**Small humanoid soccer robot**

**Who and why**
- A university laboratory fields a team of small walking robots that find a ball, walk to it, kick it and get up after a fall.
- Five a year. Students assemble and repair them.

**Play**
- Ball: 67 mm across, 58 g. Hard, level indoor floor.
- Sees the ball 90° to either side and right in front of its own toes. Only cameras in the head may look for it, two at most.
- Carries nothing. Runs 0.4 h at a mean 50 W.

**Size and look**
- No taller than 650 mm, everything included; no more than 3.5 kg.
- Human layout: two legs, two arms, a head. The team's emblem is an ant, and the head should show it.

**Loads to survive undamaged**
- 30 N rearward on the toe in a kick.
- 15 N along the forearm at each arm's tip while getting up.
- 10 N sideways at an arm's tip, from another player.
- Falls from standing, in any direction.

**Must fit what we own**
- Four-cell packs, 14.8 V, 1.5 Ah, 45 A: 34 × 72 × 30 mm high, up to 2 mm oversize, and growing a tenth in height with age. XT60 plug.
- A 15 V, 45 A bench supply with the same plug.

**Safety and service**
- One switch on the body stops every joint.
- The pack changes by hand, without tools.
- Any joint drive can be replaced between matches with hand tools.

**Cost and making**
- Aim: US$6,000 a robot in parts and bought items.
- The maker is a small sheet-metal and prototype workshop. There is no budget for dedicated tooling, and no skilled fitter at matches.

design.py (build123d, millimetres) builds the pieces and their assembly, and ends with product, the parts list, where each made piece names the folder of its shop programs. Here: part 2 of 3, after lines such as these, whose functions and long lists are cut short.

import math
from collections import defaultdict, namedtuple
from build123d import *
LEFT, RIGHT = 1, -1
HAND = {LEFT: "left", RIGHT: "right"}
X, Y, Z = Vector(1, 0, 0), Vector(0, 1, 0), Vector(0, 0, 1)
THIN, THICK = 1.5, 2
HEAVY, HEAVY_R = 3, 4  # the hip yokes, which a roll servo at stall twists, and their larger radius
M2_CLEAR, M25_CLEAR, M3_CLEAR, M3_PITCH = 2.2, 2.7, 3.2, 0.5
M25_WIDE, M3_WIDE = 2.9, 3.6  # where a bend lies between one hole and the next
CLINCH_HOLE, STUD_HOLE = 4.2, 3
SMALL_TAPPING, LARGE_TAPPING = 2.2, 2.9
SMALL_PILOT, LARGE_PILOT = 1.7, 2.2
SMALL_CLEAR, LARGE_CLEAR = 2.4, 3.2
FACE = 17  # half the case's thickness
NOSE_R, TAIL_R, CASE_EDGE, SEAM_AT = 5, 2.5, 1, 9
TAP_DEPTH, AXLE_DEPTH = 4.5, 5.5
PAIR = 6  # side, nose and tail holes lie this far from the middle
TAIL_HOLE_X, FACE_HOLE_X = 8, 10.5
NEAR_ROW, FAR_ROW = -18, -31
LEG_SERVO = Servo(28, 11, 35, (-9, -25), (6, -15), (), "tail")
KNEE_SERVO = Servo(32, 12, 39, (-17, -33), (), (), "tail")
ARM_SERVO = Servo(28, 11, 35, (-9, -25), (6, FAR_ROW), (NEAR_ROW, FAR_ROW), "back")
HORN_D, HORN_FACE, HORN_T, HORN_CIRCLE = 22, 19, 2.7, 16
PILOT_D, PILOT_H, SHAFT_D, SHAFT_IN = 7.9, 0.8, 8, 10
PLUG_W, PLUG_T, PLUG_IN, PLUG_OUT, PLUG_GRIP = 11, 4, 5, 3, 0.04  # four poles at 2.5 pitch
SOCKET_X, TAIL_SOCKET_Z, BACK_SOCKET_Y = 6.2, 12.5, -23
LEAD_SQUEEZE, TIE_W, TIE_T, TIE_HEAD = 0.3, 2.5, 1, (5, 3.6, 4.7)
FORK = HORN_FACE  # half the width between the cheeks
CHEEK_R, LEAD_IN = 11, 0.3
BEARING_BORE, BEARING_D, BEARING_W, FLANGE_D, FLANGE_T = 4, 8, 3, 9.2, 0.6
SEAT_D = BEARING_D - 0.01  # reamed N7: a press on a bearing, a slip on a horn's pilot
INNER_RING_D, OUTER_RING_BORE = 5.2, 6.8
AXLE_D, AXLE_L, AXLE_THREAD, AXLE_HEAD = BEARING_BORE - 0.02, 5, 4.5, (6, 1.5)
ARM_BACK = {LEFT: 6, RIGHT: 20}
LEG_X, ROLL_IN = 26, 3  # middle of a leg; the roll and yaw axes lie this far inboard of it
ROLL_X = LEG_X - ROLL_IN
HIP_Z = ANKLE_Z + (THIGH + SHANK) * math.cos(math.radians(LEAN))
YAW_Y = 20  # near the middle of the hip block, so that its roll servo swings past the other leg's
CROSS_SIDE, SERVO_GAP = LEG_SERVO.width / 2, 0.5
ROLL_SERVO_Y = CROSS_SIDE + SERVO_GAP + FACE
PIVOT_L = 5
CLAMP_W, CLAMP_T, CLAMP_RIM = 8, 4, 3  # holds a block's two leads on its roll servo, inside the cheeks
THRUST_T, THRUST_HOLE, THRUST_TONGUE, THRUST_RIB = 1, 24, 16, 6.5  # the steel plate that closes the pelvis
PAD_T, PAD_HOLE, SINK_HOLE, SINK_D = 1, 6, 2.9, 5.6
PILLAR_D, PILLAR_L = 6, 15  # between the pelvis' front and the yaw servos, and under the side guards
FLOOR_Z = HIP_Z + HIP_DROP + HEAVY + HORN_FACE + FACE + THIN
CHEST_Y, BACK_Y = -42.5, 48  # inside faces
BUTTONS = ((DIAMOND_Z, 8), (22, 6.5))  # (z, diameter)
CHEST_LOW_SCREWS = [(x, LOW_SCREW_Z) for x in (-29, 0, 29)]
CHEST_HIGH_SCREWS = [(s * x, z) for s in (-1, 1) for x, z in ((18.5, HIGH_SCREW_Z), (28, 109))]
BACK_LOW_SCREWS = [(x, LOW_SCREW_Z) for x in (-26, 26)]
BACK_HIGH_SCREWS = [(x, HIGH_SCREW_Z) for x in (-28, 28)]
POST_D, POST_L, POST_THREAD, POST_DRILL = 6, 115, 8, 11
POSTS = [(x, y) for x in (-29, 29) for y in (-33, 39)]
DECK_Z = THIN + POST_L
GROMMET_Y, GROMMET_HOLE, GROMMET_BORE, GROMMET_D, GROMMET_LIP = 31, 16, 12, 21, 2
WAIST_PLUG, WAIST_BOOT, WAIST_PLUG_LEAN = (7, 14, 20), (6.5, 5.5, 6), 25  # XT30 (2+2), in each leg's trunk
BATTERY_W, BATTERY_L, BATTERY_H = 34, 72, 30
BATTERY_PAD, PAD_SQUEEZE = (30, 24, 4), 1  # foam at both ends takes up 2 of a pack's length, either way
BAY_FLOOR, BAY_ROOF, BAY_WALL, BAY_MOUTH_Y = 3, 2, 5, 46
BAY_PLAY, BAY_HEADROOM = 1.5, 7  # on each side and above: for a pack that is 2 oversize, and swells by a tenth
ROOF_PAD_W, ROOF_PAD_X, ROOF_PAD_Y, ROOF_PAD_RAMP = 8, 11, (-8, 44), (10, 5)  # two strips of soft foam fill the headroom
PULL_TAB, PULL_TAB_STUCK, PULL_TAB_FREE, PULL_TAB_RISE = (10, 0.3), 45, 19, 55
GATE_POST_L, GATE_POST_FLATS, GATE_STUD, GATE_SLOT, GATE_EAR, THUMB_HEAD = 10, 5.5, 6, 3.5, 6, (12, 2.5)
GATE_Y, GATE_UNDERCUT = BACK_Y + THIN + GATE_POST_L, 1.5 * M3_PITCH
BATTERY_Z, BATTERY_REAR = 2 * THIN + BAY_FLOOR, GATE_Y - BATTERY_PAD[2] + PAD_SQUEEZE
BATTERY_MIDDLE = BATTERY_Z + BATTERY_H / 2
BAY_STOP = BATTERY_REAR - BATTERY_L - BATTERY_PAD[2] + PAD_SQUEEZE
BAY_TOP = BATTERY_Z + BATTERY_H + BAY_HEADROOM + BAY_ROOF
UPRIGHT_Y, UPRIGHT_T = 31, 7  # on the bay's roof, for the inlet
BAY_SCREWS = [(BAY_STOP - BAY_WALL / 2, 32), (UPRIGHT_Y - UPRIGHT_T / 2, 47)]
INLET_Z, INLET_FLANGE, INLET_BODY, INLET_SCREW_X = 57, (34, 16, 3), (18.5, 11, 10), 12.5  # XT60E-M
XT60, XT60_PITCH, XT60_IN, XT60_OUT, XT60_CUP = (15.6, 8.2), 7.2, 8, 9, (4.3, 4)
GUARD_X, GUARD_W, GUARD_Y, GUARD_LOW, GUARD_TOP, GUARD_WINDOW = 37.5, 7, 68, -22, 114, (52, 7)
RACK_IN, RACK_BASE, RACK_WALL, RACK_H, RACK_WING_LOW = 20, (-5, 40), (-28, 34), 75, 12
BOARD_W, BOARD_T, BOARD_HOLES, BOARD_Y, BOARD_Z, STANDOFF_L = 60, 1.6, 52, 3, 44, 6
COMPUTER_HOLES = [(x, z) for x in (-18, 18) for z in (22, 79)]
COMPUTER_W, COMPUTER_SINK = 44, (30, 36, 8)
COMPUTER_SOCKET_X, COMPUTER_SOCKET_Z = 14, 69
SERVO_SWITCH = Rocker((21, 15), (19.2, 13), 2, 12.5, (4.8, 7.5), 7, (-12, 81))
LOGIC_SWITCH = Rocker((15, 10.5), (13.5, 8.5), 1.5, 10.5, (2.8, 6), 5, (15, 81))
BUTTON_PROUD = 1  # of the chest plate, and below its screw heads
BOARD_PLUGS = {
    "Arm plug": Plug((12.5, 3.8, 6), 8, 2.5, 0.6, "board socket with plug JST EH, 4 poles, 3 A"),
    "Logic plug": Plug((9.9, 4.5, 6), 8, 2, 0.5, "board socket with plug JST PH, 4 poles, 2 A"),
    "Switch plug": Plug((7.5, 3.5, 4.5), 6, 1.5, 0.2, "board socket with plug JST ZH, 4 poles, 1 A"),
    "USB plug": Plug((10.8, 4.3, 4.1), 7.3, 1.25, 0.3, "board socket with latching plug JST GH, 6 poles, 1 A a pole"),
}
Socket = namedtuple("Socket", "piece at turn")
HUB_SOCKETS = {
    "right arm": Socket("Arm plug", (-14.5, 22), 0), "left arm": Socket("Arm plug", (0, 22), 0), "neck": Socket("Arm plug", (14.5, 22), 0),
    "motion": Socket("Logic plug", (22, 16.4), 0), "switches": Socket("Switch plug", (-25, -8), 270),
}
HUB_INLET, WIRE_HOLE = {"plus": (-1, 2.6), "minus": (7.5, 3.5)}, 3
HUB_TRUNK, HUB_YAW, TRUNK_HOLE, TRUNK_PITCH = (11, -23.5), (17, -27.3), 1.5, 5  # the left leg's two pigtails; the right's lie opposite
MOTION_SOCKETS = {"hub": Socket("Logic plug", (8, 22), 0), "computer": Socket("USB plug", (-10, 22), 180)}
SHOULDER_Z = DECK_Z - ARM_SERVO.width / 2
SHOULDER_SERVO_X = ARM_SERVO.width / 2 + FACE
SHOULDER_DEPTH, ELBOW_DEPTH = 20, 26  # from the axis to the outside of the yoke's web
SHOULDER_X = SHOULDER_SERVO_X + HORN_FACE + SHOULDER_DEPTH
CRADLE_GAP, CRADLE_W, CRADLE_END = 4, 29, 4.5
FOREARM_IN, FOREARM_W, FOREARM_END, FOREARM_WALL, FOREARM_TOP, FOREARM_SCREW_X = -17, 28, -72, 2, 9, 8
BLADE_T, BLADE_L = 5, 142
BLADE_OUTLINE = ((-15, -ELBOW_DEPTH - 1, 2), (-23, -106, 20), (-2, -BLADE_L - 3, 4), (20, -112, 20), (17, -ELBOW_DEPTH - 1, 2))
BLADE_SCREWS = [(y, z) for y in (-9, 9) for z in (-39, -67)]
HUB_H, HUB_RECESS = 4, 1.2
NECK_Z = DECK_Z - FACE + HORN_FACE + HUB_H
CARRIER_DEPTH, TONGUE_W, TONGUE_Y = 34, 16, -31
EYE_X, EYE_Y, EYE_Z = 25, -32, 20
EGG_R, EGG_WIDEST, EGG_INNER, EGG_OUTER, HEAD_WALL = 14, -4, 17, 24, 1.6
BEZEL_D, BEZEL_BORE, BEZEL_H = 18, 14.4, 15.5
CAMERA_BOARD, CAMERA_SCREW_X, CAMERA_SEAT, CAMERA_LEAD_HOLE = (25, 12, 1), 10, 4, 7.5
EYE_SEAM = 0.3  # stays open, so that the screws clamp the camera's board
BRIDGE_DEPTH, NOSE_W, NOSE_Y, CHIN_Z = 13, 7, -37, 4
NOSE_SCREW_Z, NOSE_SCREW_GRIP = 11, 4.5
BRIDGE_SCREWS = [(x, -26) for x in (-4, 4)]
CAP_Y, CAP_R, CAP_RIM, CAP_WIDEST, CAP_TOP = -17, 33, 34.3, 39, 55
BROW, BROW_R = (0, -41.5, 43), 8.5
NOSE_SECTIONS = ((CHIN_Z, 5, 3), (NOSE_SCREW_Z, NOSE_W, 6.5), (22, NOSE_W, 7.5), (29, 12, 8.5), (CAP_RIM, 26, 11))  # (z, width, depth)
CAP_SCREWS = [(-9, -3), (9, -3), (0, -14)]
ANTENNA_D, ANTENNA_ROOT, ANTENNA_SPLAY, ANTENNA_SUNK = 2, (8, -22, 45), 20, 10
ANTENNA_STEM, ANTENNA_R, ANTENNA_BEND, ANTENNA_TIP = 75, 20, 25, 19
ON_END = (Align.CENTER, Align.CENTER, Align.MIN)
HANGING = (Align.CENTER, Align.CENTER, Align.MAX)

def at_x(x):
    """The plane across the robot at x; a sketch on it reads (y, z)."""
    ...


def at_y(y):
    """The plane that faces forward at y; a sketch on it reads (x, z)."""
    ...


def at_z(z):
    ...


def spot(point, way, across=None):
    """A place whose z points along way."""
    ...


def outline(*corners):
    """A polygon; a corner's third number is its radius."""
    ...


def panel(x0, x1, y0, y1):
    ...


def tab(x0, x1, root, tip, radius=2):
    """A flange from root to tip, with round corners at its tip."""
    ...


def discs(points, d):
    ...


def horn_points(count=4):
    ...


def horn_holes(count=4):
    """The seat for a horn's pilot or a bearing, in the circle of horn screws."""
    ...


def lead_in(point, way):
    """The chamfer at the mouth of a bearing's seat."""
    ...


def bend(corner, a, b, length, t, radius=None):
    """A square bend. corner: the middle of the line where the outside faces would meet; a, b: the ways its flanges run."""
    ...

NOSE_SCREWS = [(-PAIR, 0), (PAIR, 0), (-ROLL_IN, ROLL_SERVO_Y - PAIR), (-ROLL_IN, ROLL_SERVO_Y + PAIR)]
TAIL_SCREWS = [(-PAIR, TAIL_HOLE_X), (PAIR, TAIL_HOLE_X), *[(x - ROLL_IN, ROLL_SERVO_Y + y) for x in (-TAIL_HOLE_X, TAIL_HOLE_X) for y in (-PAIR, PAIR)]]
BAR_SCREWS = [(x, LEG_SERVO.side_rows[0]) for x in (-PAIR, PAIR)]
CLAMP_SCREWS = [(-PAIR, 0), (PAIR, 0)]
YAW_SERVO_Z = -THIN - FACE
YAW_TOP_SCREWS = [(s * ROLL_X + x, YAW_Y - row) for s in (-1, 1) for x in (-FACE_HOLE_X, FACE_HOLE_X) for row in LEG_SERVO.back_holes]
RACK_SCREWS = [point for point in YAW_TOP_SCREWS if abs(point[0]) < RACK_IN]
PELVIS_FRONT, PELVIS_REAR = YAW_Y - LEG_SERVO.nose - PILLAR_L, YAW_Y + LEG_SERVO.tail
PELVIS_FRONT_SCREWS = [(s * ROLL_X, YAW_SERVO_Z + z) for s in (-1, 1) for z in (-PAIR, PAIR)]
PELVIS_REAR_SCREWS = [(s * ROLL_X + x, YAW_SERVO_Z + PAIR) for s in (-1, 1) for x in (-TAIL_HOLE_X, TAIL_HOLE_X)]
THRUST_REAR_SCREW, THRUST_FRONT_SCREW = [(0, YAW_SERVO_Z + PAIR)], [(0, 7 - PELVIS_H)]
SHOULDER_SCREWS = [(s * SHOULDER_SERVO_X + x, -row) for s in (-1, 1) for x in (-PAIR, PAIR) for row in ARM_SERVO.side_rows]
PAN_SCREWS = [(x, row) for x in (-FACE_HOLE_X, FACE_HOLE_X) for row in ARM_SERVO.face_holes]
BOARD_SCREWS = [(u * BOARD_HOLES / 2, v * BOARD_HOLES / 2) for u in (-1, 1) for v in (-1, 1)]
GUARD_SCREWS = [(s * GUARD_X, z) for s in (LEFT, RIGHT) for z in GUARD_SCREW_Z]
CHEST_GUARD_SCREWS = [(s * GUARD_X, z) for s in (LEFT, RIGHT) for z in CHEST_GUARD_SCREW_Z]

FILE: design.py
INLET_SCREWS = [(s * INLET_SCREW_X, INLET_Z) for s in (LEFT, RIGHT)]


def make_battery_bay():
    """A sleeve, closed toward the computer's heat sink; the inlet drops into its upright with its wires on"""
    low, front, inner = 2 * THIN, BAY_STOP - BAY_WALL, BATTERY_W / 2 + BAY_PLAY
    top, notch = INLET_Z + INLET_FLANGE[1] / 2, INLET_BODY[0] / 2 + 0.25
    with BuildPart() as bay:
        with BuildSketch(at_y(front)):
            add(panel(-RACK_IN, RACK_IN, low, BAY_TOP))
        extrude(amount=front - BAY_MOUTH_Y)
        chamfer(bay.edges().filter_by(Axis.Y).group_by(Axis.Z)[0], THIN)  # clears the racks' bends
        with BuildSketch(at_y(BAY_STOP)):
            add(panel(-inner, inner, BATTERY_Z, BAY_TOP - BAY_ROOF))
        extrude(amount=BAY_STOP - BAY_MOUTH_Y, mode=Mode.SUBTRACT)
        chamfer(bay.faces().sort_by(Axis.Y)[-1].inner_wires()[0].edges(), 0.6)
        with BuildSketch(at_y(UPRIGHT_Y)):
            add(tab(-RACK_IN, RACK_IN, BAY_TOP, top))
            add(panel(-notch, notch, INLET_Z - INLET_BODY[1] / 2, top), mode=Mode.SUBTRACT)
            add(discs(INLET_SCREWS, LARGE_PILOT), mode=Mode.SUBTRACT)
        extrude(amount=UPRIGHT_T)
        with BuildSketch(at_z(low)):
            add(discs(RACK_SCREWS, PAD_HOLE))  # over the screw heads
        extrude(amount=BAY_FLOOR, mode=Mode.SUBTRACT)
        for s in (LEFT, RIGHT):
            with BuildSketch(at_x(s * RACK_IN)):
                add(discs(BAY_SCREWS, SMALL_PILOT))
            extrude(amount=-s * 6, mode=Mode.SUBTRACT)
    return bay.part


def make_battery_gate():
    """Drawn flat. It drops over two thumb screws, and closes the bay"""
    (x, z), half, slot = BACK_LOW_SCREWS[1], BATTERY_W / 2, GATE_SLOT / 2
    notch = ((x - slot, z - GATE_EAR, 1.5), (x - slot, z), (x + slot, z), (x + slot, z - GATE_EAR, 1.5))
    left = (*notch, (x + GATE_EAR, z - GATE_EAR, 1.5), (x + GATE_EAR, z + GATE_EAR, 4), (half, BATTERY_Z + BATTERY_H - 1, 4))
    with BuildPart() as gate:
        with BuildSketch():
            add(outline(*left, *[(-x, *rest) for x, *rest in reversed(left)]))
            add(discs(BACK_LOW_SCREWS, GATE_SLOT), mode=Mode.SUBTRACT)
        extrude(amount=THICK)
    return gate.part


def make_battery_pad():
    """One on the bay's end wall and one on the gate"""
    width, height, t = BATTERY_PAD
    with BuildPart() as pad:
        with BuildSketch():
            RectangleRounded(width, height, 2)
        extrude(amount=t)
    return pad.part


def make_roof_pad():
    """Open-cell foam: it keeps the pack down, and yields as that swells. A ramp leads the pack in; a sketch of it reads (y, z) from the roof"""
    (front, rear), (ramp, rise), low = ROOF_PAD_Y, ROOF_PAD_RAMP, -BAY_HEADROOM - PAD_SQUEEZE
    with BuildPart() as pad:
        with BuildSketch():
            add(outline((front, 0, 1), (front, low, 1), (rear - ramp, low, 5), (rear, low + rise, 1), (rear, 0, 1)))
        extrude(amount=ROOF_PAD_W)
    return pad.part


def make_torso_post():
    with BuildPart() as post:
        Cylinder(POST_D / 2, POST_L, align=ON_END)
        chamfer(post.edges().filter_by(GeomType.CIRCLE), 0.3)
        for z, way in ((0, -Z), (POST_L, Z)):
            with Locations(spot((0, 0, z), way)):
                Cylinder(3 / 2, POST_THREAD, align=HANGING, mode=Mode.SUBTRACT)  # M3
                Cylinder(2.5 / 2, POST_DRILL, align=HANGING, mode=Mode.SUBTRACT)
    return post.part


def make_board():
    """The bare power hub or motion board"""
    with BuildPart() as board:
        with BuildSketch():
            Rectangle(BOARD_W, BOARD_W)
            add(discs(BOARD_SCREWS, M25_CLEAR), mode=Mode.SUBTRACT)
        extrude(amount=BOARD_T)
    return board.part


def make_power_hub():
    with BuildPart() as hub:
        add(make_board())
        with Locations(*HUB_INLET.values()):
            Hole(WIRE_HOLE / 2)
        with Locations(*[(s * HUB_TRUNK[0], HUB_TRUNK[1]) for s in (LEFT, RIGHT)]):
            with GridLocations(TRUNK_PITCH, 0, 2, 1):
                Hole(TRUNK_HOLE / 2)
    return hub.part


def make_motion_board():
    return make_board()


# ---------------------------------------------------------------- arms and neck


def fork(depth, web_holes):
    """A yoke over a servo whose axis is x; its web lies depth below the axis."""
    with BuildPart() as yoke:
        with BuildSketch(at_z(-depth)):
            Rectangle(2 * (FORK - THICK), 2 * CHEEK_R)
            add(web_holes, mode=Mode.SUBTRACT)
        extrude(amount=THICK)
        for s in (LEFT, RIGHT):
            add(bend((s * (FORK + THICK), 0, -depth), -s * X, Z, 2 * CHEEK_R, THICK))
            with BuildSketch(at_x(s * FORK)):
                add(panel(-CHEEK_R, CHEEK_R, 2 * THICK - depth, 0))
                Circle(CHEEK_R)
                add(horn_holes(), mode=Mode.SUBTRACT)
            extrude(amount=s * THICK)
            add(lead_in((s * (FORK + THICK), 0, 0), s * X), mode=Mode.SUBTRACT)
    return yoke.part


def make_shoulder_yoke():
    return fork(SHOULDER_DEPTH, horn_holes())


FOREARM_SCREWS = [(-FOREARM_SCREW_X, 0), (FOREARM_SCREW_X, 0)]


def make_elbow_yoke():
    return fork(ELBOW_DEPTH, discs(FOREARM_SCREWS, LARGE_CLEAR))


def make_camera_carrier():
    """A fork with its web on top, and a tongue in front for the eyes"""
    with BuildPart() as carrier:
        add(fork(CARRIER_DEPTH, discs(CAP_SCREWS, SMALL_CLEAR)), rotation=(0, 180, 0))
        with BuildSketch(at_z(CARRIER_DEPTH)):
            add(tab(-TONGUE_W / 2, TONGUE_W / 2, -CHEEK_R, TONGUE_Y))
            add(discs(CAP_SCREWS + BRIDGE_SCREWS, SMALL_CLEAR), mode=Mode.SUBTRACT)
        extrude(amount=-THICK)
    return carrier.part


def tail_points():
    """A servo's tail holes: across its width, then along its axis."""
    return [(x, y) for x in (-TAIL_HOLE_X, TAIL_HOLE_X) for y in (-PAIR, PAIR)]


CRADLE_HOLE_Z = CRADLE_GAP + ARM_SERVO.tail + FAR_ROW


def cradle(web_holes):
    """A channel that holds a servo's tail by both faces; its web lies on z = 0."""
    with BuildPart() as channel:
        with BuildSketch():
            Rectangle(2 * (FACE - THIN), CRADLE_W)
            add(web_holes, mode=Mode.SUBTRACT)
        extrude(amount=THIN)
        for s in (LEFT, RIGHT):
            add(bend((s * (FACE + THIN), 0, 0), -s * X, Z, CRADLE_W, THIN))
            with BuildSketch(at_x(s * FACE)):
                add(tab(-CRADLE_W / 2, CRADLE_W / 2, 2 * THIN, CRADLE_HOLE_Z + CRADLE_END, 3))
                add(discs([(y, CRADLE_HOLE_Z) for y in (-FACE_HOLE_X, FACE_HOLE_X)], M25_WIDE), mode=Mode.SUBTRACT)
            extrude(amount=s * THIN)
    return channel.part


def make_upper_arm_link():
    return cradle(discs(tail_points(), M25_CLEAR))


def make_neck_bracket():
    return cradle(horn_holes())


def make_neck_hub():
    """Lifts the neck over the deck's screw heads, and passes on the horn's pilot"""
    with BuildPart() as hub:
        Cylinder(HORN_D / 2, HUB_H, align=ON_END)
        Cylinder(PILOT_D / 2, HUB_H + PILOT_H, align=ON_END)
        Cylinder(SEAT_D / 2, HUB_RECESS, align=ON_END, mode=Mode.SUBTRACT)
        with Locations(*horn_points()):
            Hole(M2_CLEAR / 2)
    return hub.part


def make_forearm_block():
    """Hollow toward the blade, which closes it."""
    outer, half, top, wall = FORK + THICK - BLADE_T, FOREARM_W / 2, -ELBOW_DEPTH, FOREARM_WALL
    with BuildPart() as block:
        with BuildSketch(at_x(outer)):
            add(outline((-half, top, 1), (half, top, 1), (half, FOREARM_END, 3), (-half, FOREARM_END, 3)))
        extrude(amount=FOREARM_IN - outer)
        fillet(block.faces().sort_by(Axis.X)[0].edges(), 0.8)
        with BuildSketch(at_x(outer)):
            add(panel(wall - half, half - wall, FOREARM_END + wall, top - FOREARM_TOP))
            add(discs(BLADE_SCREWS, 9), mode=Mode.SUBTRACT)
        extrude(amount=FOREARM_IN + wall - outer, mode=Mode.SUBTRACT)
        with BuildSketch(at_x(outer)):
            add(discs(BLADE_SCREWS, LARGE_PILOT))
        extrude(amount=-9, mode=Mode.SUBTRACT)
        with BuildSketch(at_z(top)):
            add(discs(FOREARM_SCREWS, LARGE_PILOT))
        extrude(amount=-FOREARM_TOP, mode=Mode.SUBTRACT)
    return block.part


def make_blade():
    """Drawn flat; the elbow's axis is its origin."""
    with BuildPart() as blade:
        with BuildSketch():
            add(outline(*BLADE_OUTLINE))
            add(discs(BLADE_SCREWS, LARGE_CLEAR), mode=Mode.SUBTRACT)
        extrude(amount=BLADE_T)
    return blade.part


# ---------------------------------------------------------------- head

CAMERA_SCREWS = [(-CAMERA_SCREW_X, 0), (CAMERA_SCREW_X, 0)]


def half_egg(wall=0):
    """Half an eye, blunt toward the nose (-x), above the seam z = 0; the lens looks along z."""
    with BuildPart() as egg:
        with BuildSketch():
            with BuildLine():
                outer = EllipticalCenterArc((EGG_WIDEST, 0), EGG_OUTER - wall, EGG_R - wall, start_angle=0, arc_size=90)
                inner = EllipticalCenterArc((EGG_WIDEST, 0), EGG_INNER - wall, EGG_R - wall, start_angle=90, arc_size=90)
                Line(inner @ 1, outer @ 0)
            make_face()
        revolve(axis=Axis.X, revolution_arc=180)
    return egg.part


def eye_room(boss_d):
    """The hollow of half an eye, less the two bosses that clamp the camera's board."""
    with BuildPart() as room:
        add(half_egg(HEAD_WALL))
        with BuildSketch(at_z(CAMERA_BOARD[2] / 2)):
            add(discs(CAMERA_SCREWS, boss_d))
        extrude(amount=EGG_R, mode=Mode.SUBTRACT)
    return room.part


def make_eye_pod():
    with BuildPart() as pod:
        with BuildSketch(at_z(EGG_R / 2)):
            Circle(BEZEL_D / 2)
        extrude(amount=BEZEL_H - EGG_R / 2)
        fillet(pod.edges().group_by(Axis.Z)[-1], 0.8)
        add(half_egg())
        add(eye_room(5.5), mode=Mode.SUBTRACT)
        Cylinder(2 * EGG_OUTER, EYE_SEAM, align=ON_END, mode=Mode.SUBTRACT)
        Cylinder(BEZEL_BORE / 2, BEZEL_H, align=ON_END, mode=Mode.SUBTRACT)
        with Locations(*CAMERA_SCREWS):
            Cylinder(SMALL_PILOT / 2, 7, align=ON_END, mode=Mode.SUBTRACT)
    return pod.part


def eye_place(side, way):
    return spot((side * EYE_X, EYE_Y, EYE_Z), way, side * X)


def make_eye_mount():
    """The backs of both eyes, joined by the bridge of the nose."""
    top, backs = CARRIER_DEPTH - THICK, [eye_place(side, Y) for side in (LEFT, RIGHT)]
    with BuildPart() as mount:
        with BuildSketch(at_x(0)):
            add(outline((EYE_Y, top), (NOSE_Y, top, 1), (NOSE_Y, CHIN_Z), (EYE_Y, CHIN_Z + 2, 2), (EYE_Y + 4, EYE_Z)))
        extrude(amount=NOSE_W / 2, both=True)
        with BuildSketch(at_x(0)):
            add(outline((EYE_Y, top), (EYE_Y, EYE_Z - 8), (EYE_Y + BRIDGE_DEPTH, EYE_Z, 4), (EYE_Y + BRIDGE_DEPTH, top)))
        extrude(amount=TONGUE_W / 2, both=True)
        with Locations(*backs):
            add(half_egg())
            add(eye_room(7), mode=Mode.SUBTRACT)
            Cylinder(CAMERA_LEAD_HOLE / 2, EGG_R + 1, align=ON_END, mode=Mode.SUBTRACT)
            with Locations(*CAMERA_SCREWS):
                Cylinder(SMALL_CLEAR / 2, EGG_R, align=ON_END, mode=Mode.SUBTRACT)
                with Locations((0, 0, CAMERA_SEAT)):
                    Cylinder(2.3, EGG_R, align=ON_END, mode=Mode.SUBTRACT)
        with BuildSketch(at_z(top)):
            add(discs(BRIDGE_SCREWS, SMALL_PILOT))
        extrude(amount=-5.5, mode=Mode.SUBTRACT)
        with BuildSketch(at_y(NOSE_Y)):
            add(discs([(0, NOSE_SCREW_Z)], SMALL_PILOT))
        extrude(amount=-8, mode=Mode.SUBTRACT)
    return mount.part


def dome(wall=0):
    """The cap's crown, which curls in below its widest line."""
    with BuildPart() as crown:
        with BuildSketch(at_y(CAP_Y)):
            with Locations((0, CAP_WIDEST)):
                Ellipse(CAP_R - wall, CAP_TOP - CAP_WIDEST - wall)
            add(panel(0, CAP_R + 1, CAP_RIM, CAP_TOP + 1), mode=Mode.INTERSECT)
        revolve(axis=Axis((0, CAP_Y, 0), Z))
    return crown.part


def antenna_place(side):
    x, y, z = ANTENNA_ROOT
    return Pos(side * x, y, z) * Rot(0, side * ANTENNA_SPLAY, 0) * Rot(0, 0, 90 + side * 35)


def make_head_cap():
    """Its brow runs down between the eyes into the ridge of the nose, whose tip is screwed to the eye mount."""
    sockets = [antenna_place(side) for side in (LEFT, RIGHT)]
    with BuildPart() as room:
        add(dome(HEAD_WALL))
        with Locations(*sockets):
            with Locations((0, 0, -2)):
                Cylinder(3, 2 * ANTENNA_SUNK, align=ON_END, mode=Mode.SUBTRACT)
        with Locations(*CAP_SCREWS):
            Cylinder(3, CAP_TOP, align=ON_END, mode=Mode.SUBTRACT)
        with BuildSketch():
            add(panel(-CAP_R, CAP_R, CAP_Y - CAP_R, NOSE_Y))
        extrude(amount=CAP_RIM + HEAD_WALL, mode=Mode.SUBTRACT)
    with BuildPart() as nose:
        for z, width, height in NOSE_SECTIONS:
            with BuildSketch(at_z(z)):
                with Locations((0, NOSE_Y)):
                    Ellipse(width / 2, height)
        loft()
        split(bisect_by=at_y(NOSE_Y), keep=Keep.TOP)
        with Locations(spot((0, NOSE_Y, NOSE_SCREW_Z), -Y)):
            Cylinder(SMALL_CLEAR / 2, NOSE_SCREW_GRIP, align=ON_END, mode=Mode.SUBTRACT)
            with Locations((0, 0, NOSE_SCREW_GRIP)):
                Cylinder(2.3, NOSE_SCREW_GRIP, align=ON_END, mode=Mode.SUBTRACT)
    with BuildPart() as cap:
        add(dome())
        with Locations(spot(BROW, Z, Y)):
            Sphere(BROW_R)
        add(room.part, mode=Mode.SUBTRACT)
        add(nose.part)
        with BuildSketch(at_z(CARRIER_DEPTH)):
            add(discs(CAP_SCREWS, 6))
        extrude(amount=CAP_RIM - CARRIER_DEPTH + 1)
        with BuildSketch(at_z(CARRIER_DEPTH)):
            add(discs(CAP_SCREWS, SMALL_PILOT))
        extrude(amount=8.5, mode=Mode.SUBTRACT)
        with Locations(*sockets):
            Cylinder(ANTENNA_D / 2 + 0.15, 2 * ANTENNA_SUNK, align=ON_END, mode=Mode.SUBTRACT)
    return cap.part


def make_antenna():
    """Thin nylon with a round tip: it folds aside under half a newton, and springs back from a fall."""
    tip = (ANTENNA_TIP * math.sin(math.radians(ANTENNA_BEND)), ANTENNA_STEM + ANTENNA_TIP * math.cos(math.radians(ANTENNA_BEND)))
    with BuildPart() as antenna:
        with BuildLine(Plane.XZ):
            FilletPolyline((0, 0), (0, ANTENNA_STEM), tip, radius=ANTENNA_R)
        with BuildSketch():
            Circle(ANTENNA_D / 2)
        sweep()
        chamfer(antenna.faces().filter_by(GeomType.PLANE).sort_by(Axis.Z)[0].edge(), LEAD_IN)
        fillet(antenna.faces().filter_by(GeomType.PLANE).sort_by(Axis.Z)[-1].edge(), 0.45 * ANTENNA_D)
    return antenna.part


# ---------------------------------------------------------------- bought parts


def case_holes(servo):
    """The M2.5 holes of a servo's case: mouth, and the way out."""
    holes = [((s * servo.width / 2, row, z), s * X) for s in (-1, 1) for row in servo.side_rows for z in (-PAIR, PAIR)]
    holes += [((x, -servo.tail, z), -Y) for x, z in tail_points()]
    holes += [((0, servo.nose, z), Y) for z in (-PAIR, PAIR)]
    for rows, way in ((servo.back_holes, -Z), (servo.face_holes, Z)):
        holes += [((x, row, way.Z * FACE), way) for x in (-FACE_HOLE_X, FACE_HOLE_X) for row in rows]
    return holes


def socket_places(servo):
    if servo.sockets == "tail":
        return [spot((x, -servo.tail, TAIL_SOCKET_Z), -Y, X) for x in (-SOCKET_X, SOCKET_X)]
    return [spot((x, BACK_SOCKET_Y, -FACE), -Z, X) for x in (-SOCKET_X, SOCKET_X)]


def plug_outline():
    """Two cut corners key it."""
    w, t = PLUG_W / 2, PLUG_T / 2
    return outline((-w, -t), (w, -t), (w, t - 1), (w - 1, t), (1 - w, t), (-w, t - 1))


def servo_case(servo):
    half = servo.width / 2
    with BuildPart() as case:
        with BuildSketch() as shape:
            add(outline((-half, -servo.tail, TAIL_R), (half, -servo.tail, TAIL_R), (half, servo.nose, NOSE_R), (-half, servo.nose, NOSE_R)))
        extrude(amount=FACE, both=True)
        chamfer(case.edges().group_by(Axis.Z)[0] + case.edges().group_by(Axis.Z)[-1], CASE_EDGE)
        with BuildSketch(at_z(-SEAM_AT), at_z(SEAM_AT)):  # seams of the three sections
            Rectangle(4 * servo.tail, 4 * servo.tail)
            add(offset(shape.sketch, -0.3, mode=Mode.PRIVATE), mode=Mode.SUBTRACT)
        extrude(amount=0.2, both=True, mode=Mode.SUBTRACT)
        with Locations((0, 0, FACE)):
            Cylinder(HORN_D / 2 + 0.3, 1, align=HANGING, mode=Mode.SUBTRACT)
            Cylinder(SHAFT_D / 2 + 0.03, SHAFT_IN, align=HANGING, mode=Mode.SUBTRACT)
        with Locations((0, 0, -FACE)):
            Cylinder(3 / 2, AXLE_DEPTH, align=ON_END, mode=Mode.SUBTRACT)
        with Locations(*[spot(*hole) for hole in case_holes(servo)]):
            Cylinder(2.5 / 2, TAP_DEPTH, align=HANGING, mode=Mode.SUBTRACT)
        with BuildSketch(*[Plane(place) for place in socket_places(servo)]):
            add(plug_outline())
        extrude(amount=-PLUG_IN, mode=Mode.SUBTRACT)
    return case.part


def make_servo_output():
    """Output shaft and horn, with the horn's centre screw."""
    with BuildPart() as output:
        with Locations((0, 0, HORN_FACE)):
            Cylinder(HORN_D / 2, HORN_T, align=HANGING)
            Cylinder(SHAFT_D / 2, HORN_FACE - FACE + SHAFT_IN, align=HANGING)
            Cylinder(PILOT_D / 2, PILOT_H, align=ON_END)
            with Locations(*horn_points(8)):
                Hole(2 / 2)
        chamfer(output.edges().group_by(Axis.Z)[-1], 0.3)
        with BuildSketch(at_z(HORN_FACE + PILOT_H)):
            Circle(2.6)
            Circle(2.3, mode=Mode.SUBTRACT)
            RegularPolygon(1, 6, major_radius=False)
        extrude(amount=-1, mode=Mode.SUBTRACT)
    return output.part


def make_bus_plug():
    with BuildPart() as plug:
        with BuildSketch(at_z(-PLUG_IN)):
            add(plug_outline())
            offset(amount=PLUG_GRIP / 2, kind=Kind.INTERSECTION)
        extrude(amount=PLUG_IN + PLUG_OUT)
    return plug.part


def make_waist_plug():
    """Plug and socket, mated, with ribs to grip. Each is moulded onto its lead, and the leg's has a boot against kinks."""
    (thick, wide, long), (root_d, tip_d, boot_l) = WAIST_PLUG, WAIST_BOOT
    with BuildPart() as pair:
        Box(thick, wide, long)
        chamfer(pair.edges().filter_by(Axis.Z).group_by(Axis.Y)[0], 1.5)
        with Locations(*[(s * thick / 2, 0, k * long / 7) for s in (-1, 1) for k in range(-2, 3)]):
            Box(0.8, wide, 0.8, mode=Mode.SUBTRACT)
        with Locations((0, 0, -long / 2)):
            Cone(tip_d / 2, root_d / 2, boot_l, align=HANGING)
    return pair.part


def board_plug(name):
    """A socket that stands on its board, with the plug in; pins and latch are left out"""
    (long, wide, deep), high = BOARD_PLUGS[name][:2]
    with BuildPart() as pair:
        Box(long, wide, deep, align=ON_END)
        with Locations((0, 0, deep)):
            Box(long - 0.8, wide - 0.6, high - deep, align=ON_END)
        chamfer(pair.edges().group_by(Axis.Z)[-1], 0.3)
    return pair.part


def cable_tie(thick, wide, sheet, radius):
    """Round something that lies on the +x side of a sheet, whose face is x = 0"""
    corners = ((-sheet, -1, -1, 0), (thick, 1, -1, radius), (thick, 1, 1, radius), (-sheet, -1, 1, 0))
    with BuildPart() as tie:
        with BuildSketch():
            add(outline(*[(x + sx * TIE_T, s * (wide / 2 + TIE_T), r + TIE_T) for x, sx, s, r in corners]))
            add(outline(*[(x, s * wide / 2, r) if r else (x, s * wide / 2) for x, _, s, r in corners]), mode=Mode.SUBTRACT)
        extrude(amount=TIE_W / 2, both=True)
        with Locations((0.3, -wide / 2, 0)):
            Box(*TIE_HEAD, align=(Align.MIN, Align.MAX, Align.CENTER))
    return tie.part

def make_bearing_outer():
    """The flange seats on z = 0."""
    with BuildPart() as ring:
        Cylinder(BEARING_D / 2, BEARING_W - FLANGE_T, align=HANGING)
        Cylinder(FLANGE_D / 2, FLANGE_T, align=ON_END)
        Hole(OUTER_RING_BORE / 2)
        with Locations((0, 0, FLANGE_T - BEARING_W / 2)):
            Cylinder(OUTER_RING_BORE / 2, BEARING_W - 0.6)  # balls and shields
        Hole(INNER_RING_D / 2 + 0.03)
    return ring.part


def make_bearing_inner():
    with BuildPart() as ring:
        with Locations((0, 0, FLANGE_T)):
            Cylinder(INNER_RING_D / 2, BEARING_W, align=HANGING)
        Hole(BEARING_BORE / 2)
    return ring.part


def screw(d, length, head_d, head_h, recess):
    """A button or pan head; recess: a hexagon's width, or None for a cross."""
    with BuildPart() as piece:
        Cylinder(head_d / 2, head_h, align=ON_END)
        fillet(piece.edges().group_by(Axis.Z)[-1], 0.7 * head_h)
        Cylinder(d / 2, length, align=HANGING)
        with BuildSketch(at_z(head_h)):
            if recess:
                RegularPolygon(recess / 2, 6, major_radius=False)
            else:
                Rectangle(0.45 * head_d, 0.12 * head_d)
                Rectangle(0.12 * head_d, 0.45 * head_d)
        extrude(amount=-0.65 * head_h, mode=Mode.SUBTRACT)
    return piece.part


HEADS = {"ISO7045 M2": (2, 4, 1.6, None), "ISO7380 M2.5": (2.5, 4.7, 1.4, 1.5), "ISO7380 M3": (3, 5.7, 1.65, 2), "TAPPING 2.2": (SMALL_TAPPING, 4.2, 1.8, None), "TAPPING 2.9": (LARGE_TAPPING, 5.5, 2.4, None)}


def make_screw(standard):
    family, length = standard.split("x")
    d, head_d, head_h, recess = HEADS[family]
    return screw(d, float(length), head_d, head_h, recess)


def make_axle_screw():
    """A shoulder screw with a low head; the shoulder seats on z = 0."""
    head_d, head_h = AXLE_HEAD
    with BuildPart() as piece:
        with Locations((0, 0, AXLE_L)):
            Cylinder(head_d / 2, head_h, align=ON_END)
        chamfer(piece.edges().group_by(Axis.Z)[-1], 0.4)
        Cylinder(AXLE_D / 2, AXLE_L, align=ON_END)
        Cylinder(3 / 2, AXLE_THREAD, align=HANGING)
        with BuildSketch(at_z(AXLE_L + head_h)):
            RegularPolygon(1, 6, major_radius=False)
        extrude(amount=-1.5, mode=Mode.SUBTRACT)
    return piece.part


def make_thumb_screw():
    head_d, head_h = THUMB_HEAD
    with BuildPart() as piece:
        Cylinder(head_d / 2, head_h, align=ON_END)
        chamfer(piece.edges().filter_by(GeomType.CIRCLE), 0.3)
        with PolarLocations(head_d / 2, 34):
            Box(0.6, 0.6, head_h, rotation=(0, 0, 45), align=ON_END, mode=Mode.SUBTRACT)  # knurl
        Cylinder(3 / 2, GATE_STUD, align=HANGING)
    return piece.part


def make_gate_post():
    """A male-female hexagon standoff, M3."""
    with BuildPart() as post:
        Cylinder(0.59 * GATE_POST_FLATS, GATE_POST_L, align=ON_END)
        chamfer(post.edges().filter_by(GeomType.CIRCLE), 0.08 * GATE_POST_FLATS)
        with BuildSketch():
            RegularPolygon(GATE_POST_FLATS / 2, 6, major_radius=False, rotation=30)
        extrude(amount=GATE_POST_L, mode=Mode.INTERSECT)
        with Locations((0, 0, GATE_POST_L)):
            Cylinder(3 / 2, GATE_STUD, align=HANGING, mode=Mode.SUBTRACT)
        Cylinder(3 / 2 - 0.65 * M3_PITCH, GATE_UNDERCUT, align=HANGING)
        with Locations((0, 0, -GATE_UNDERCUT)):
            Cylinder(3 / 2, GATE_STUD - GATE_UNDERCUT, align=HANGING)
        chamfer(post.edges().group_by(Axis.Z)[0], 0.6 * M3_PITCH)
    return post.part


def sunk_screw(length):
    """ISO 10642 M2.5"""
    with BuildPart() as piece:
        Cone(2.5 / 2, SINK_D / 2, (SINK_D - 2.5) / 2, align=HANGING)
        Cylinder(2.5 / 2, length, align=HANGING)
        with BuildSketch():
            RegularPolygon(0.75, 6, major_radius=False)
        extrude(amount=-1.1, mode=Mode.SUBTRACT)
    return piece.part


def make_clinch_nut(d):
    with BuildPart() as nut:
        Cylinder(6.3 / 2, 1.5, align=ON_END)
        Cylinder(CLINCH_HOLE / 2, 0.9, align=HANGING)
        Hole(d / 2)
    return nut.part


def make_standoff(d, length):
    with BuildPart() as standoff:
        Cylinder(CLINCH_HOLE / 2, length, align=ON_END)
        Hole(d / 2)
    return standoff.part


def make_stud():
    with BuildPart() as stud:
        Cylinder(STUD_HOLE / 2, 8, align=ON_END)
    return stud.part


def make_camera():
    """A USB board camera with an M12 x 0.5 lens; only the lens is seen. Its 75 degrees of height show a ball at the toe from 55 degrees of tilt."""
    length, width, t = CAMERA_BOARD
    with BuildPart() as camera:
        with BuildSketch():
            RectangleRounded(length, width, 3)
            add(discs(CAMERA_SCREWS, SMALL_CLEAR), mode=Mode.SUBTRACT)
        extrude(amount=t / 2, both=True)
        Box(12, 12, 5, align=ON_END)
        Cylinder(6, 12, align=ON_END)
        Box(6, 4, 3.5, align=HANGING)  # socket
        with Locations((0, 0, BEZEL_H + 0.5)):
            Cylinder(7, 5, align=HANGING)
            Cone(3.5, 5.8, 2, align=HANGING, mode=Mode.SUBTRACT)
    return camera.part


def make_camera_lens():
    with BuildPart() as lens:
        with Locations((0, 0, BEZEL_H - 1.5)):
            Cylinder(3.4, 1.4, align=ON_END)
        fillet(lens.edges().group_by(Axis.Z)[-1], 1.3)
    return lens.part


def make_computer():
    """Drawn flat, as seen from the front: buttons toward the chest plate, heat sink behind"""
    low, high = COMPUTER_HOLES[0][1], COMPUTER_HOLES[1][1]
    sink_w, sink_h, sink_t = COMPUTER_SINK
    with BuildPart() as computer:
        with BuildSketch():
            add(panel(-COMPUTER_W / 2, COMPUTER_W / 2, low - 4, high + 3))
            add(discs(COMPUTER_HOLES, M25_CLEAR), mode=Mode.SUBTRACT)
        extrude(amount=-BOARD_T)
        with Locations((0, low + 4 + sink_h / 2, -BOARD_T)):
            Box(sink_w, sink_h, sink_t, align=HANGING)
            with Locations((0, 0, -2)):
                with GridLocations(4, 0, 7, 1):
                    Box(2.4, sink_h, sink_t, align=HANGING, mode=Mode.SUBTRACT)
        for z, d in BUTTONS:
            with Locations((0, z)):
                Box(6, 6, 3.5, align=ON_END)
                Cylinder(d / 2 - 1.2, STANDOFF_L + BUTTON_PROUD, align=ON_END)
    return computer.part


def make_grommet():
    """The deck's top is z = 0."""
    with BuildPart() as grommet:
        with Locations((0, 0, GROMMET_LIP / 2), (0, 0, -THIN - GROMMET_LIP / 2)):
            Cylinder(GROMMET_D / 2, GROMMET_LIP)
        fillet(grommet.edges(), 0.4 * GROMMET_LIP)
        Cylinder(GROMMET_HOLE / 2, THIN, align=HANGING)
        Hole(GROMMET_BORE / 2)
    return grommet.part


def make_battery():
    with BuildPart() as battery:
        Box(BATTERY_W, BATTERY_L, BATTERY_H, align=ON_END)
        fillet(battery.edges(), 2)
    return battery.part


def make_pull_tab():
    """Tape, stuck on the pack's top; its free end is doubled, and draws the pack out"""
    width, t = PULL_TAB
    with BuildPart() as tape:
        Box(width, PULL_TAB_STUCK, t, align=(Align.CENTER, Align.MAX, Align.MIN))
        with Locations(Rot(PULL_TAB_RISE, 0, 0)):
            Box(width, PULL_TAB_FREE, t, align=(Align.CENTER, Align.MIN, Align.MIN))
    return tape.part


def xt60_outline():
    """Two cut corners key it."""
    w, t = XT60[0] / 2, XT60[1] / 2
    return outline((-w, -t), (w - 2.5, -t), (w, 2.5 - t), (w, t - 2.5), (w - 2.5, t), (-w, t))


def make_inlet():
    """Its flange seats on z = 0"""
    (long, wide, t), (cup_d, cup_l) = INLET_FLANGE, XT60_CUP
    with BuildPart() as inlet:
        with BuildSketch():
            RectangleRounded(long, wide, 4)
            add(discs([(x, 0) for x, _ in INLET_SCREWS], LARGE_CLEAR), mode=Mode.SUBTRACT)
        extrude(amount=t)
        Box(*INLET_BODY, align=HANGING)
        with Locations((0, 0, -INLET_BODY[2])):
            with GridLocations(XT60_PITCH, 0, 2, 1):
                Cylinder(cup_d / 2, cup_l, align=HANGING)
        with BuildSketch(at_z(t)):
            add(xt60_outline())
        extrude(amount=-XT60_IN, mode=Mode.SUBTRACT)
    return inlet.part


def make_battery_plug():
    """It comes on the pack's leads"""
    with BuildPart() as plug:
        with BuildSketch(at_z(-XT60_IN)):
            add(xt60_outline())
            offset(amount=PLUG_GRIP / 2, kind=Kind.INTERSECTION)
        extrude(amount=XT60_IN + XT60_OUT)
    return plug.part


def rocker_switch(switch):
    """Snaps into the panel at z = 0; drawn switched on."""
    (cut_l, cut_w), (tab_w, tab_l), end = switch.cut, switch.tab, switch.cut[0] / 2 - 0.2
    with BuildPart() as body:
        Box(*switch.rim, switch.rim_t, align=ON_END)
        Box(cut_l - 0.3, cut_w - 0.3, switch.depth, align=HANGING)
        with BuildSketch(at_y(0)):
            for s in (-1, 1):
                add(outline((s * end, -THIN), (s * (end + 0.7), -THIN - 0.3), (s * end, -0.65 * switch.depth)))
        extrude(amount=0.22 * cut_w, both=True)
        with BuildSketch(at_y(0)):
            add(outline((1 - end, switch.rim_t), (end - 1, switch.rim_t), (end - 1.5, switch.rim_t + 0.25 * end), (0, switch.rim_t + 0.6)))
        extrude(amount=cut_w / 2 - 1, both=True)
        with Locations((0, 0, -switch.depth), (switch.tab_pitch, 0, -switch.depth)):
            Box(0.8, tab_w, tab_l, align=HANGING)
    return body.part


# ---------------------------------------------------------------- putting it together

SCREWS = {
    "Horn screw": "ISO7045 M2x4", "Hip screw": "ISO7045 M2x5", "Neck screw": "ISO7045 M2x8", "Case screw": "ISO7380 M2.5x5", "Floor screw": "ISO7380 M2.5x6", "Rack screw": "ISO7380 M2.5x8", "Pillar screw": "ISO7380 M2.5x20",
    "Plate screw": "ISO7380 M3x5", "Post screw": "ISO7380 M3x8", "Cover screw": "TAPPING 2.2x6.5", "Head screw": "TAPPING 2.2x9.5", "Forearm screw": "TAPPING 2.9x9.5", "Blade screw": "TAPPING 2.9x13",
    "Back screw": "TAPPING 2.9x9.5", "Clamp screw": "ISO7380 M2.5x8",
}
SUNK_SCREWS = {"Sole screw": 6, "Guard screw": 25}
# name: (sizes, stall torque in N m, degrees a second, amps at stall, grams)
SERVOS = {"Leg servo": (LEG_SERVO, 3.7, 475, 2.7, 80), "Knee servo": (KNEE_SERVO, 6.6, 320, 3.3, 115), "Arm servo": (ARM_SERVO, 1.6, 305, 0.9, 57)}
HORN_GRAMS = 4
TRAVEL = 30

Link = namedtuple("Link", "name frame")
Grip = namedtuple("Grip", "link point way")
Fitted = namedtuple("Fitted", "link place case output sockets")
places, bodies, links = defaultdict(list), defaultdict(list), {}
joins, joints, drives, cables, order, tools = [], [], [], [], [], []
fitted, benches = {}, {}


def numbers(vector):
    return [round(v, 4) for v in vector]


def world_point(link, point):
    return numbers((link.frame * Pos(point)).position)


def world_way(link, way):
    return numbers((link.frame * Pos(way)).position - link.frame.position)


def new_link(name, frame):
    links[name] = Link(name, frame)
    return links[name]


def copy_of(link, piece, place):
    places[piece].append(link.frame * place)
    name = f"{piece}-{len(places[piece])}"
    bodies[link.name].append(name)
    return name


def step(steps, link, names, way, travel=TRAVEL):
    steps.append({"put": names, "from": world_way(link, way), "travel": travel})


def put(steps, link, piece, place=Location(), way=Z, joined=None, travel=TRAVEL):
    """One copy, which comes from way; joined: (the copy that holds it, how)."""
    name = copy_of(link, piece, place)
    step(steps, link, [name], way, travel)
    if joined:
        joins.append([name, *joined])
    return name


def fasten(steps, link, piece, face, points, pressed_into=None):
    """A screw, nut or standoff at each point of a face, from the face's own z."""
    face = Location(face) if isinstance(face, Plane) else face
    names = [copy_of(link, piece, face * Pos(*point)) for point in points]
    step(steps, link, names, Plane(face).z_dir)
    joins.extend([name, pressed_into, "press"] for name in names if pressed_into)  # self-clinching: the sheet flows into its undercut
    return names


def tie(steps, link, piece, place, *held):
    name = copy_of(link, piece, place)
    steps.append({"put": [name], "in_place": "threaded"})
    joins.extend([name, other, "tie"] for other in held)


def face_x(x, way):
    """A face at x that looks along way (1 or -1), and its points given as (y, z)."""
    return lambda points: (spot((x, 0, 0), way * X, Y), [(y, way * z) for y, z in points])


def face_y(y, way):
    return lambda points: (spot((0, y, 0), way * Y, X), [(x, -way * z) for x, z in points])


def face_z(z, way):
    return lambda points: (spot((0, 0, z), way * Z, X), [(x, way * y) for x, y in points])


def group(steps, name):
    steps.append({"group": name, "steps": []})
    return steps[-1]["steps"]


def fit_servo(steps, joint, kind, link, turns, place, way, plugs=1, first=0):
    """A servo whose case sits on link and whose horn turns the link turns; it comes with its plugs in, from the socket first on."""
    case = copy_of(link, f"{kind} case", place)
    output = copy_of(turns, f"{kind} output", turns.frame.inverse() * link.frame * place * Rot(0, 0, horn_turn(link, place, turns)))
    sockets = [place * socket for socket in socket_places(SERVOS[kind][0])]
    sockets.sort(key=lambda socket: (round(socket.position.Y, 1), round(abs(world_point(link, socket.position)[0]), 1), round(socket.position.Z, 1), socket.position.X), reverse=True)  # rear, outer, upper first
    own = group(steps, joint + " servo")
    step(own, link, [case, output], way)
    sockets = sockets[first:first + plugs]
    for socket in sockets:
        put(own, link, "Bus plug", socket, Plane(socket).z_dir, (case, "press"))  # a friction latch holds it
    step(steps, link, [f"@{joint} servo"], way, 60)
    fitted[joint] = Fitted(link, place, case, output, sockets)
    _, torque, speed, _, _ = SERVOS[kind]
    # Servos are sold by their stall torque, of which a third can be held for good
    drives.append({"joint": joint, "by": [case, output], "rated": round(torque / 3, 2), "peak": torque, "speed": speed, "brake": False})
    return fitted[joint]


def horn_turn(link, place, turns):
    case = Plane(link.frame * place)
    own = Plane(turns.frame)
    across = next(way for way in (own.x_dir, own.y_dir) if abs(way.dot(case.z_dir)) < 0.01)
    return math.degrees(math.atan2(across.dot(case.y_dir), across.dot(case.x_dir)))


def screw_horn(steps, servo, turns, through=THICK, piece="Horn screw", count=4):
    horn = places[servo.output.rpartition("-")[0]][int(servo.output.rpartition("-")[2]) - 1]
    fasten(steps, turns, piece, turns.frame.inverse() * horn * Pos(0, 0, HORN_FACE + through), horn_points(count))


def new_fork(steps, link, piece, place=Location()):
    """A fork is a group of its own: its bearings are pressed in over an anvil, before it meets a servo."""
    name = copy_of(link, piece, place)
    benches[name] = group(steps, f"{name} with bearings")
    step(benches[name], link, [name], Z)
    return name, f"@{name} with bearings"


def put_fork(steps, link, piece, place=Location(), way=Z):
    name, pressed = new_fork(steps, link, piece, place)
    step(steps, link, [pressed], way)
    return name


def close_fork(steps, servo, turns, yoke, seat=FACE, t=THICK, screw="Horn screw", count=4):
    """Horn screws on one side; on the other the axle screw, whose shoulder stops at seat."""
    screw_horn(steps, servo, turns, t, screw, count)
    link, back = servo.link, servo.place * Rot(180, 0, 0) * Pos(0, 0, seat)
    cheek = back * Pos(0, 0, FORK - FACE + THICK)
    outer = copy_of(turns, "Bearing outer ring", turns.frame.inverse() * link.frame * cheek)
    step(benches[yoke], link, [outer, copy_of(link, "Bearing inner ring", cheek)], Plane(back).z_dir)
    joins.append([outer, yoke, "press"])  # a light press, with retaining compound
    fasten(steps, link, "Axle screw", back, [(0, 0)])


def fit_plugs(steps, link, board, face, sockets):
    """Sockets, soldered to a board on the bench."""
    for piece, at, turn in sockets:
        put(steps, link, piece, face * Pos(*at) * Rot(0, 0, turn), Plane(face).z_dir, (board, "solder"))


def slide_on(steps, name, servo, link, way, has_servo):
    """A fork slides over its servo beside the horn's pilot, and is then drawn onto it."""
    lift = Vector(world_way(servo.link, Plane(servo.place).z_dir)) * (PILOT_H + 0.1) * (-1 if has_servo else 1)
    steps.append({"put": [name], "path": [numbers(lift), numbers(Vector(world_way(link, way)) * 80)]})


def hinge(name, on, moves, axis, low, high, posed=0, **more):
    """A joint at the origin of moves; low and high count from the upright stance."""
    joints.append({"name": name, "type": "hinge", "on": on.name, "moves": moves.name, "at": world_point(moves, (0, 0, 0)), "axis": world_way(moves, axis), "range": [low - posed, high - posed], **more})


def build_torso():
    torso = new_link("torso", Pos(0, 0, FLOOR_Z))
    pelvis = put(order, torso, "Pelvis box")
    fasten(order, torso, "Plate nut", *face_y(PELVIS_REAR, -1)(THRUST_REAR_SCREW), pelvis)
    for side in (LEFT, RIGHT):
        hip = new_link(f"{HAND[side]} hip", Pos(side * ROLL_X, YAW_Y, HIP_Z))
        fit_servo(order, f"{HAND[side]} hip yaw", "Leg servo", torso, hip, spot((side * ROLL_X, YAW_Y, YAW_SERVO_Z), -Z, X), -Z)
    fasten(order, torso, "Case screw", *face_y(PELVIS_REAR + THIN, 1)(PELVIS_REAR_SCREWS))
    for x, z in sorted(PELVIS_FRONT_SCREWS, reverse=True):
        put(order, torso, "Pelvis pillar", spot((x, PELVIS_FRONT, z), Y), -Z, travel=40)
        fasten(order, torso, "Pillar screw", *face_y(PELVIS_FRONT - THIN, -1)([(x, z)]))
    steps = group(order, "thrust plate")
    plate = put(steps, torso, "Thrust plate")
    fasten(steps, torso, "Thrust plate nut", *face_y(PELVIS_FRONT + THRUST_T, 1)(THRUST_FRONT_SCREW), plate)
    step(order, torso, ["@thrust plate"], -Z)
    fasten(order, torso, "Plate screw", *face_y(PELVIS_REAR + THIN + THRUST_T, 1)(THRUST_REAR_SCREW))
    fasten(order, torso, "Plate screw", *face_y(PELVIS_FRONT - THIN, -1)(THRUST_FRONT_SCREW))

    steps = group(order, "floor")
    floor = put(steps, torso, "Floor")
    fasten(steps, torso, "Plate nut", *face_y(CHEST_Y + THIN, 1)(CHEST_LOW_SCREWS), floor)
    fasten(steps, torso, "Plate nut", *face_y(BACK_Y - THIN, -1)(BACK_LOW_SCREWS), floor)
    fasten(steps, torso, "Post stud", Plane.XY, POSTS, floor)
    steps[-1]["from"] = numbers(-Z)
    step(order, torso, ["@floor"], Z)
    fasten(order, torso, "Floor screw", at_z(THIN), [point for point in YAW_TOP_SCREWS if point not in RACK_SCREWS])

    standoffs = [(BOARD_Y + u, BOARD_Z + v) for u, v in BOARD_SCREWS]
    racks = {}
    for side in (LEFT, RIGHT):
        steps = group(order, f"{HAND[side]} rack")
        racks[side] = put(steps, torso, f"Board rack {HAND[side]}")
        fasten(steps, torso, "Board standoff", *face_x(side * RACK_IN, side)(standoffs), racks[side])
        step(order, torso, [f"@{HAND[side]} rack"], Z)
    fasten(order, torso, "Rack screw", at_z(2 * THIN), RACK_SCREWS)
    steps = group(order, "bay")
    bay = put(steps, torso, "Battery bay")
    put(steps, torso, "Battery pad", spot((0, BAY_STOP, BATTERY_MIDDLE), Y, X), Y, (bay, "glue"), BATTERY_L)
    for side in (LEFT, RIGHT):
        put(steps, torso, "Roof pad", Pos(0, 0, BAY_TOP - BAY_ROOF) * Location(at_x(side * ROOF_PAD_X - ROOF_PAD_W / 2)), Y, (bay, "glue"), BATTERY_L)
    step(order, torso, ["@bay"], Z, RACK_H)
    for side in (LEFT, RIGHT):
        fasten(order, torso, "Cover screw", *face_x(side * (RACK_IN + THIN), side)(BAY_SCREWS))
    for side, piece, sockets in ((RIGHT, "Power hub", HUB_SOCKETS), (LEFT, "Motion board", MOTION_SOCKETS)):
        steps, face = group(order, piece.lower()), board_place(side) * Pos(0, 0, BOARD_T)
        fit_plugs(steps, torso, put(steps, torso, piece, board_place(side), side * X), face, sockets.values())
        step(order, torso, [f"@{piece.lower()}"], side * X)
        fasten(order, torso, "Guard pillar", face, BOARD_SCREWS)
        put(order, torso, "Side guard", face * Pos(0, 0, PILLAR_L), side * X)
        fasten(order, torso, "Guard screw", face * Pos(0, 0, PILLAR_L + HEAVY), BOARD_SCREWS)
    put(order, torso, "Inlet", INLET_PLACE)  # it comes on the hub's two wires, through the rack's window
    fasten(order, torso, "Back screw", *face_y(UPRIGHT_Y + INLET_FLANGE[2], 1)(INLET_SCREWS))
    fasten(order, torso, "Torso post", at_z(THIN), POSTS)

    steps = group(order, "deck")
    deck = put(steps, torso, "Deck")
    fasten(steps, torso, "Plate nut", *face_y(CHEST_Y + THIN, 1)(CHEST_HIGH_SCREWS), deck)
    fasten(steps, torso, "Plate nut", *face_y(BACK_Y - THIN, -1)(BACK_HIGH_SCREWS), deck)
    put(steps, torso, "Grommet", Pos(0, GROMMET_Y, DECK_Z + THIN), Z, (deck, "snap"))  # squeezed through until its groove holds the sheet
    neck = new_link("neck", torso.frame * Pos(0, 0, NECK_Z))
    fit_servo(steps, "neck pan", "Arm servo", torso, neck, Pos(0, 0, DECK_Z - FACE), -Z, 2)
    for side in (LEFT, RIGHT):
        shoulder = new_link(f"{HAND[side]} shoulder", torso.frame * Pos(side * SHOULDER_X, 0, SHOULDER_Z) * Rot(ARM_BACK[side], 0, 0))
        fit_servo(steps, f"{HAND[side]} shoulder pitch", "Arm servo", torso, shoulder, spot((side * SHOULDER_SERVO_X, 0, SHOULDER_Z), side * X, side * Z), side * X, 2)
    fasten(steps, torso, "Case screw", at_z(DECK_Z + THIN), SHOULDER_SCREWS + PAN_SCREWS)
    step(order, torso, ["@deck"], Z, 60)
    fasten(order, torso, "Post screw", at_z(DECK_Z + THIN), POSTS)
    return torso


def board_place(side):
    return spot((side * (RACK_IN + STANDOFF_L), BOARD_Y, BOARD_Z), side * X, side * Y)


def panel_place(point):
    return spot((point[0], BACK_Y + THIN, point[1]), Y, -X)


COMPUTER_PLACE = Location(at_y(CHEST_Y - THIN + STANDOFF_L))
COMPUTER_BACK = spot((0, CHEST_Y - THIN + STANDOFF_L + BOARD_T, COMPUTER_SOCKET_Z), Y, X)
COMPUTER_SOCKETS = {name: Socket("USB plug", (k * COMPUTER_SOCKET_X, 0), 0) for k, name in ((RIGHT, "right camera"), (0, "motion"), (LEFT, "left camera"))}
INLET_PLACE = spot((0, UPRIGHT_Y, INLET_Z), Y, X)


def close_torso(torso):
    """Last of all. The leads of chest and back have the slack to be plugged while their plate is still held off."""
    steps = group(order, "chest")
    chest = put(steps, torso, "Chest plate", Location(at_y(CHEST_Y)))
    fasten(steps, torso, "Board standoff", *face_y(CHEST_Y - THIN, 1)(COMPUTER_HOLES), chest)
    for side in (LEFT, RIGHT):
        put(steps, torso, "Chest guard", Pos(side * GUARD_X, 0, 0), -Y)
    fasten(steps, torso, "Back screw", *face_y(CHEST_Y, 1)(CHEST_GUARD_SCREWS))
    own = group(steps, "computer")
    fit_plugs(own, torso, put(own, torso, "Computer", COMPUTER_PLACE, Y), COMPUTER_BACK, COMPUTER_SOCKETS.values())
    step(steps, torso, ["@computer"], Y)
    fasten(steps, torso, "Case screw", *face_y(CHEST_Y - THIN + STANDOFF_L + BOARD_T, 1)(COMPUTER_HOLES))
    step(order, torso, ["@chest"], -Y, 50)
    fasten(order, torso, "Plate screw", *face_y(CHEST_Y - THIN, -1)(CHEST_LOW_SCREWS + CHEST_HIGH_SCREWS))

    steps = group(order, "back")
    back = put(steps, torso, "Back plate", Location(at_y(BACK_Y + THIN)))
    for side in (LEFT, RIGHT):
        put(steps, torso, "Back guard", Pos(side * GUARD_X, 0, 0), Y)
    fasten(steps, torso, "Back screw", *face_y(BACK_Y, -1)(GUARD_SCREWS))
    put(steps, torso, "Servo switch", panel_place(SERVO_SWITCH.at), Y, (back, "snap"))
    put(steps, torso, "Logic switch", panel_place(LOGIC_SWITCH.at), Y, (back, "snap"))
    step(order, torso, ["@back"], Y, 40)
    fasten(order, torso, "Plate screw", *face_y(BACK_Y + THIN, 1)(BACK_HIGH_SCREWS))
    fasten(order, torso, "Gate post", *face_y(BACK_Y + THIN, 1)(BACK_LOW_SCREWS))

    steps = group(order, "pack")
    pack = put(steps, torso, "Battery", Pos(0, BATTERY_REAR - BATTERY_L / 2, BATTERY_Z))
    put(steps, torso, "Pull tab", Pos(0, BATTERY_REAR - 2, BATTERY_Z + BATTERY_H), Z, (pack, "glue"))
    step(order, torso, ["@pack"], Y, 85)
    steps = group(order, "gate")
    gate = put(steps, torso, "Battery gate", Location(at_y(GATE_Y + THICK)))
    put(steps, torso, "Battery pad", spot((0, GATE_Y, BATTERY_MIDDLE), -Y, X), -Y, (gate, "glue"))
    step(order, torso, ["@gate"], Y)
    fasten(order, torso, "Thumb screw", *face_y(GATE_Y + THICK, 1)(BACK_LOW_SCREWS))
    put(order, torso, "Battery plug", INLET_PLACE * Pos(0, 0, INLET_FLANGE[2]), Y, ("Inlet-1", "press"))  # its sprung pins hold it


def build_block(steps, joint, block, hand, pitch_turns, roll_turns):
    """Two servos crossed between bracket and plate. An ankle's block is the other side's hip block, upside down."""
    steps = group(steps, block.name)
    bracket = put(steps, block, f"Cross bracket {HAND[hand]}")
    fasten(steps, block, "Roll pivot", *face_y(-CROSS_SIDE, -1)([(-hand * ROLL_IN, 0)]), bracket)
    pitch = fit_servo(steps, f"{joint} pitch", "Leg servo", block, pitch_turns, spot((0, 0, 0), hand * X, hand * Y), -Z)
    roll = fit_servo(steps, f"{joint} roll", "Leg servo", block, roll_turns, spot((-hand * ROLL_IN, ROLL_SERVO_Y, 0), Y, -X), -Z, first=1)
    fasten(steps, block, "Case screw", *face_y(-CROSS_SIDE - THICK, -1)(BAR_SCREWS))
    fasten(steps, block, "Case screw", at_z(LEG_SERVO.nose + THICK), [(hand * x, y) for x, y in NOSE_SCREWS])
    put(steps, block, "Block plate", Pos(0, 0, -LEG_SERVO.tail - THICK / 2) * Rot(0, 90 - hand * 90, 0) * Pos(0, 0, -THICK / 2), -Z)
    fasten(steps, block, "Case screw", *face_z(-LEG_SERVO.tail - THICK, -1)([(hand * x, y) for x, y in TAIL_SCREWS]))
    clamp = spot((hand * (CROSS_SIDE - ROLL_IN), ROLL_SERVO_Y, LEG_SERVO.side_rows[0]), hand * X, Y)
    put(steps, block, "Lead clamp", clamp, hand * X)
    fasten(steps, block, "Clamp screw", clamp * Pos(0, 0, CLAMP_T), CLAMP_SCREWS)
    return pitch, roll


PIVOT_SEAT = ROLL_SERVO_Y + CROSS_SIDE + PIVOT_L  # from the middle of a roll servo to the end of its pivot
